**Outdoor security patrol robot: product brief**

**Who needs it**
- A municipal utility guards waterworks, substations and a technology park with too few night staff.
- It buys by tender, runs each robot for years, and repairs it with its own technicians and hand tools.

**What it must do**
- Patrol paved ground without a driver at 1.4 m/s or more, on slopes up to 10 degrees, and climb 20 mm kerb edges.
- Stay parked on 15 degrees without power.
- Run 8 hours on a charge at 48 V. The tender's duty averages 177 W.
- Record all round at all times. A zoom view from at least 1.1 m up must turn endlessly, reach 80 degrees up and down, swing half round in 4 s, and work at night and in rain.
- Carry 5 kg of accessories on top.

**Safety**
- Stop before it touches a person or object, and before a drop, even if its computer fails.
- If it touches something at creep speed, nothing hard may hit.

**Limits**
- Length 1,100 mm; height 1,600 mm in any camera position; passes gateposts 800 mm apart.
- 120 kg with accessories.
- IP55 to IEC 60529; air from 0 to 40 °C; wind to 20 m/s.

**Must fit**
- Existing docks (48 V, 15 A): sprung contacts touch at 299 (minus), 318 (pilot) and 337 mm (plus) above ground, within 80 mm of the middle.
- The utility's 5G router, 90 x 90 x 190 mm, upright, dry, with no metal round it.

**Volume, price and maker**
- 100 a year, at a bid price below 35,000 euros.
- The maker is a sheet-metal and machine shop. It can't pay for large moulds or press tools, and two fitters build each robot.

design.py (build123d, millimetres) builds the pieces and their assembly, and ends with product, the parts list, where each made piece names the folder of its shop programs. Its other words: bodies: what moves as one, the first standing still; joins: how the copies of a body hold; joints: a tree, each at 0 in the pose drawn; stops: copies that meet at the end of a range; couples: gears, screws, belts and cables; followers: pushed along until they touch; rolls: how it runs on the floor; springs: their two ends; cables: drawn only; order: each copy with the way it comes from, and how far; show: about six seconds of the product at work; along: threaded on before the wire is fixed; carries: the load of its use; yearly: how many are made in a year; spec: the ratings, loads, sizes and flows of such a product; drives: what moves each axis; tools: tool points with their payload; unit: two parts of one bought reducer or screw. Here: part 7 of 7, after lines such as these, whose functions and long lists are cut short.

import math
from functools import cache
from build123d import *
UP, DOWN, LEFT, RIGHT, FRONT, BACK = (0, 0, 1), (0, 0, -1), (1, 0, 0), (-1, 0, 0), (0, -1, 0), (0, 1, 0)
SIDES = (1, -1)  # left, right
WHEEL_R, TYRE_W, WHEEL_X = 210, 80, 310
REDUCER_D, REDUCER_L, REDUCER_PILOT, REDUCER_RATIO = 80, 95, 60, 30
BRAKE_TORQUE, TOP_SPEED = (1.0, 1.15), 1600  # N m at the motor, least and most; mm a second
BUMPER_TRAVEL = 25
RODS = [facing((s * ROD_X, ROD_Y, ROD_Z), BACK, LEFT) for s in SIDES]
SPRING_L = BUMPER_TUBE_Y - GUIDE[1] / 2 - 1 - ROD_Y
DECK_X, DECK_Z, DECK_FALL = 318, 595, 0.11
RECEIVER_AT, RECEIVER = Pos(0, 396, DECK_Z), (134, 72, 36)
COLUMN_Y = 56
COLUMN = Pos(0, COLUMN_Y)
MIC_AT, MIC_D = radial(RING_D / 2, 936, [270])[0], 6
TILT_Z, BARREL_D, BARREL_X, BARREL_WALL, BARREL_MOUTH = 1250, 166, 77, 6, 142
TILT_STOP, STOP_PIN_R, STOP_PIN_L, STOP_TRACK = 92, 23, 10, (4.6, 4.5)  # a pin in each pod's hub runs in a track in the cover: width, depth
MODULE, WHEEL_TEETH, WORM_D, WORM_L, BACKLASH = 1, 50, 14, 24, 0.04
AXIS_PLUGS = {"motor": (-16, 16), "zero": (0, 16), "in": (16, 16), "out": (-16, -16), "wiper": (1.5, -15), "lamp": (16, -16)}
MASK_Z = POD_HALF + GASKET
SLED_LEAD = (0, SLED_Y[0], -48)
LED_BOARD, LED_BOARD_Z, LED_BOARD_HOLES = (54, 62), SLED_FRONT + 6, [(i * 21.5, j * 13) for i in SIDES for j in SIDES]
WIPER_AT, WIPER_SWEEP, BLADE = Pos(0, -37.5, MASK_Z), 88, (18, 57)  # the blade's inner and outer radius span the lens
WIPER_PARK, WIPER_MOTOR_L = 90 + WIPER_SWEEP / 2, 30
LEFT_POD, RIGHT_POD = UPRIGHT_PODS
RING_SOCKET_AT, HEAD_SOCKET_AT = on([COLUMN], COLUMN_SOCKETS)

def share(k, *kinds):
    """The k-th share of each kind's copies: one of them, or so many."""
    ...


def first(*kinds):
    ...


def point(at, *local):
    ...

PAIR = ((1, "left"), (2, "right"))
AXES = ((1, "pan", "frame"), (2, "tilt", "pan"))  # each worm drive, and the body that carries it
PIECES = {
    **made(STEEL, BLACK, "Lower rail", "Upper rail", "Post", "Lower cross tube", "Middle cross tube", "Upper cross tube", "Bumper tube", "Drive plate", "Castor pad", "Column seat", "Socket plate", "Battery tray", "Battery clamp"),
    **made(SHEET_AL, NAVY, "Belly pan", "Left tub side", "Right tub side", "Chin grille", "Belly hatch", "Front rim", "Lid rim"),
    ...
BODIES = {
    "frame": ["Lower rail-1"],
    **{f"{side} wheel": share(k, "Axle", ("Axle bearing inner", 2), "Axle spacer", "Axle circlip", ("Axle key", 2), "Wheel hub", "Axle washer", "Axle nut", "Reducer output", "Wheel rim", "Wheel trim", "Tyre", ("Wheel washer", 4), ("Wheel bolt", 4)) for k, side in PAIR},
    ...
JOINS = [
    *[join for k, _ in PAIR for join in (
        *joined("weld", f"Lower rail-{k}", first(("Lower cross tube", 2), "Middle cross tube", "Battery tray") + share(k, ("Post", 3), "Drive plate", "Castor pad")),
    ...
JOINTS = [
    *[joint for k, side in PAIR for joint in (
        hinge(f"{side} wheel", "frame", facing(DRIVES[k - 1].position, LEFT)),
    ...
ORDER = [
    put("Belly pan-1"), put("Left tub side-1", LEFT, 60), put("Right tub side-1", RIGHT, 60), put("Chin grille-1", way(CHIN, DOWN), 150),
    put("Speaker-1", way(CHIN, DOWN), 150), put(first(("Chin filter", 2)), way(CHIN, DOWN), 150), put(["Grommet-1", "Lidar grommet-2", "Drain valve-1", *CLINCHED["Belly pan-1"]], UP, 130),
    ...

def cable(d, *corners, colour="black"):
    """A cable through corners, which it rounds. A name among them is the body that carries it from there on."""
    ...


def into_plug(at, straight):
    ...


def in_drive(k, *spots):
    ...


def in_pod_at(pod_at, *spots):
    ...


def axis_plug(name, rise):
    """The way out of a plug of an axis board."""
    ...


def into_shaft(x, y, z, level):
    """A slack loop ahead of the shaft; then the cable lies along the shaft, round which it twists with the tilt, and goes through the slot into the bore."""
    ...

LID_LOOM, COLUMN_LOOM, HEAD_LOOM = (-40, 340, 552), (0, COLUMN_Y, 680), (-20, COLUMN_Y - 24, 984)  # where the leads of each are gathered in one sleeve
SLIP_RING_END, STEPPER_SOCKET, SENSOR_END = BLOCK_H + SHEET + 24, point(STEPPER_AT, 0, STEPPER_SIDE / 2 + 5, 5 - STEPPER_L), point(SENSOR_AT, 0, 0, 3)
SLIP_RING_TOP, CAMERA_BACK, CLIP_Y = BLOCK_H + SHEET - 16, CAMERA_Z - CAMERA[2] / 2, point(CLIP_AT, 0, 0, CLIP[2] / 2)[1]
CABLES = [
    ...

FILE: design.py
    cable(2, *[point(COLUMN * MIC_AT, 0, 0, -deep) for deep in (5.5, 40)], *into_plug(RING_SOCKET_AT, 22)),
    cable(7, HEAD_LOOM, *[(x, COLUMN_Y + y, z) for x, y, z in ((-24, -40, 940), (-24, -40, 740), (24, -40, 740), (24, -40, 984))], *into_plug(HEAD_SOCKET_AT, 44)),
    cable(5, *in_drive(1, *axis_plug("in", 50)), HEAD_LOOM),
    cable(5, *in_drive(1, (0, 0, SLIP_RING_END), (0, 0, SLIP_RING_END + 30)), HEAD_LOOM, colour="blue"),
    cable(4, *in_drive(1, *axis_plug("out", 46), (0, -4, axis_plug("out", 46)[1][2]), (0, -4, SLIP_RING_END))),
    *[cable(3, base, *in_drive(k, *axis_plug("motor", 16), (-42, 0, 68), (-42, 14, 118), (*STEPPER_SOCKET[:2], 118), STEPPER_SOCKET)) for k, _, base in AXES],
    *[cable(2, base, *in_drive(k, *axis_plug("zero", 22), (-24, -14, 74), (*SENSOR_END[:2], 66), SENSOR_END)) for k, _, base in AXES],
    cable(4, "pan", *in_drive(1, (0, -1.6, SLIP_RING_TOP)), (0, COLUMN_Y - 1.6, 1196), (2, COLUMN_Y - 38, 1212), (2, COLUMN_Y - 38, TILT_Z + 16), *in_drive(2, *axis_plug("in", 17)[::-1])),
    cable(3, "pan", *in_drive(2, axis_plug("out", 0)[0]), *into_shaft(-14, 1.5, 1.5, -16), *in_pod_at(RIGHT_POD, (28, 1.5, -1.5), (28, 1.5, -56), (0, 1.5, -56), (0, 1.5, CAMERA_BACK))),
    cable(
        3, "pan", *in_drive(1, (0, 2.2, SLIP_RING_TOP)), (0, COLUMN_Y + 2.2, 1196), (-16, COLUMN_Y - 46, 1222), *into_shaft(-7, -1.8, 2, -24),
        *in_pod_at(RIGHT_POD, (30, 2, 1.8), (30, 14, -12), (30, 14, -56), (8, 14, -56), (8, 14, CAMERA_BACK)), colour="blue",
    ),
    cable(
        3, "pan", *in_drive(2, axis_plug("wiper", 0)[0]), *into_shaft(-21, 0, -2.2, AXIS_PLUGS["wiper"][0]),
        *in_pod_at(RIGHT_POD, (30, -2.2, 0), (30, -8, SLED_LEAD[2]), (0, -12, SLED_LEAD[2]), (0, -41, SLED_LEAD[2]), (0, -41, 30), (0, WIPER_AT.position.Y, MASK_Z - WIPER_MOTOR_L)),
    ),
    cable(2.5, "pan", *in_drive(2, axis_plug("lamp", 0)[0]), *into_shaft(-29, 1.5, -2, 16), *in_pod_at(LEFT_POD, (0, -2, -1.5), (0, CLIP_Y, 8), (0, CLIP_Y, 52), (0, -2, 60), (0, -2, LED_BOARD_Z))),
]

product = {
    "name": "Outdoor security patrol robot",
    "yearly": 100,
    "pieces": PIECES,
    "bodies": BODIES,
    "joins": JOINS,
    "joints": JOINTS,
    "stops": [
        {"joint": "bumper", "at": 0, "between": ["Rod circlip-1", "Guide bush-2"]}, {"joint": "bumper", "at": BUMPER_TRAVEL, "between": ["Bumper rod-1", "Guide bush-1"]},
        *[{"joint": "tilt", "at": s * TILT_STOP, "between": ["Stop pin-1", "Side cover-1"]} for s in SIDES],
    ],
    "couples": [
        *[{"follows": f"{side} rotor", "drive": f"{side} wheel", "ratio": REDUCER_RATIO, "between": share(k, "Reducer input", "Reducer output"), "unit": True} for k, side in PAIR],
        *[{"follows": f"{axis} worm", "drive": axis, "ratio": WHEEL_TEETH, "between": share(k, "Worm", "Worm wheel")} for k, axis, _ in AXES],
        *[{"follows": f"{axis} rotor", "drive": f"{axis} worm", "between": share(k, "Motor pulley", "Worm pulley"), "belt": f"Belt-{k}"} for k, axis, _ in AXES],
    ],
    "followers": [{"joint": f"{side} plunger", "between": share(k, "Limit plunger", "Bumper rod"), "toward": -1} for k, side in PAIR],
    "springs": [{"copy": f"Bumper spring-{k}", "from": ["bumper", point(RODS[k - 1], 0, 0, 0)], "to": ["frame", point(RODS[k - 1], 0, 0, SPRING_L)]} for k, _ in PAIR],
    "rolls": {"along": list(FRONT), "wheels": [pair for k, side in PAIR for pair in ([f"{side} wheel", f"Tyre-{k}"], [f"{side} castor", f"Castor tyre-{k}"])]},
    "drives": [
        # 1.27 N m x 30 x 0.9. The drives limit the peak to 60 for a kerb, to 34 (1 N m at the motor) when they brake or reverse, and the speed to the patrol's top speed
        *[{"joint": f"{side} wheel", "by": share(k, "Motor stator", "Motor rotor"), "rated": 34, "peak": 60, "speed": round(math.degrees(TOP_SPEED / WHEEL_R)), "brake": True} for k, side in PAIR],
        # At 1 A: 0.12 N m at speed, 0.23 starting, x 100 x 0.35; the worm locks itself
        *[{"joint": axis, "by": share(k, "Stepper", "Stepper rotor"), "rated": 4, "peak": 8, "speed": speed} for (k, axis, _), speed in zip(AXES, (60, 40))],
        {"joint": "wiper", "by": first("Wiper motor", "Wiper shaft"), "rated": 0.045, "peak": 0.15, "speed": 180},
    ],
    "tools": [{"on": "Deck lid-1", "at": [0, RECEIVER_AT.position.Y, DECK_Z], "payload_kg": 5}],
    "carries": [{"on": ["Deck lid-1"], "newtons": 50}],
    "cables": CABLES,
    "order": ORDER,
    "show": [
        {"move": {"roll": 700, "pan": 50}, "seconds": 1.6},
        {"move": {"tilt": -45, "pan": -70}, "seconds": 1.8},
        {"move": {"tilt": 50, "wiper": -WIPER_SWEEP, "left swivel": 25, "right swivel": 25}, "seconds": 1.8},
        {"light": True, "seconds": 0.5},
        {"move": {"roll": 1200, "pan": 0, "tilt": 0, "wiper": 0, "left swivel": 0, "right swivel": 0}, "seconds": 1.6},
    ],
    "spec": {"grams": 100000, "volts": 48, "watts": 177, "run_hours": 8, "ip": 55},
}
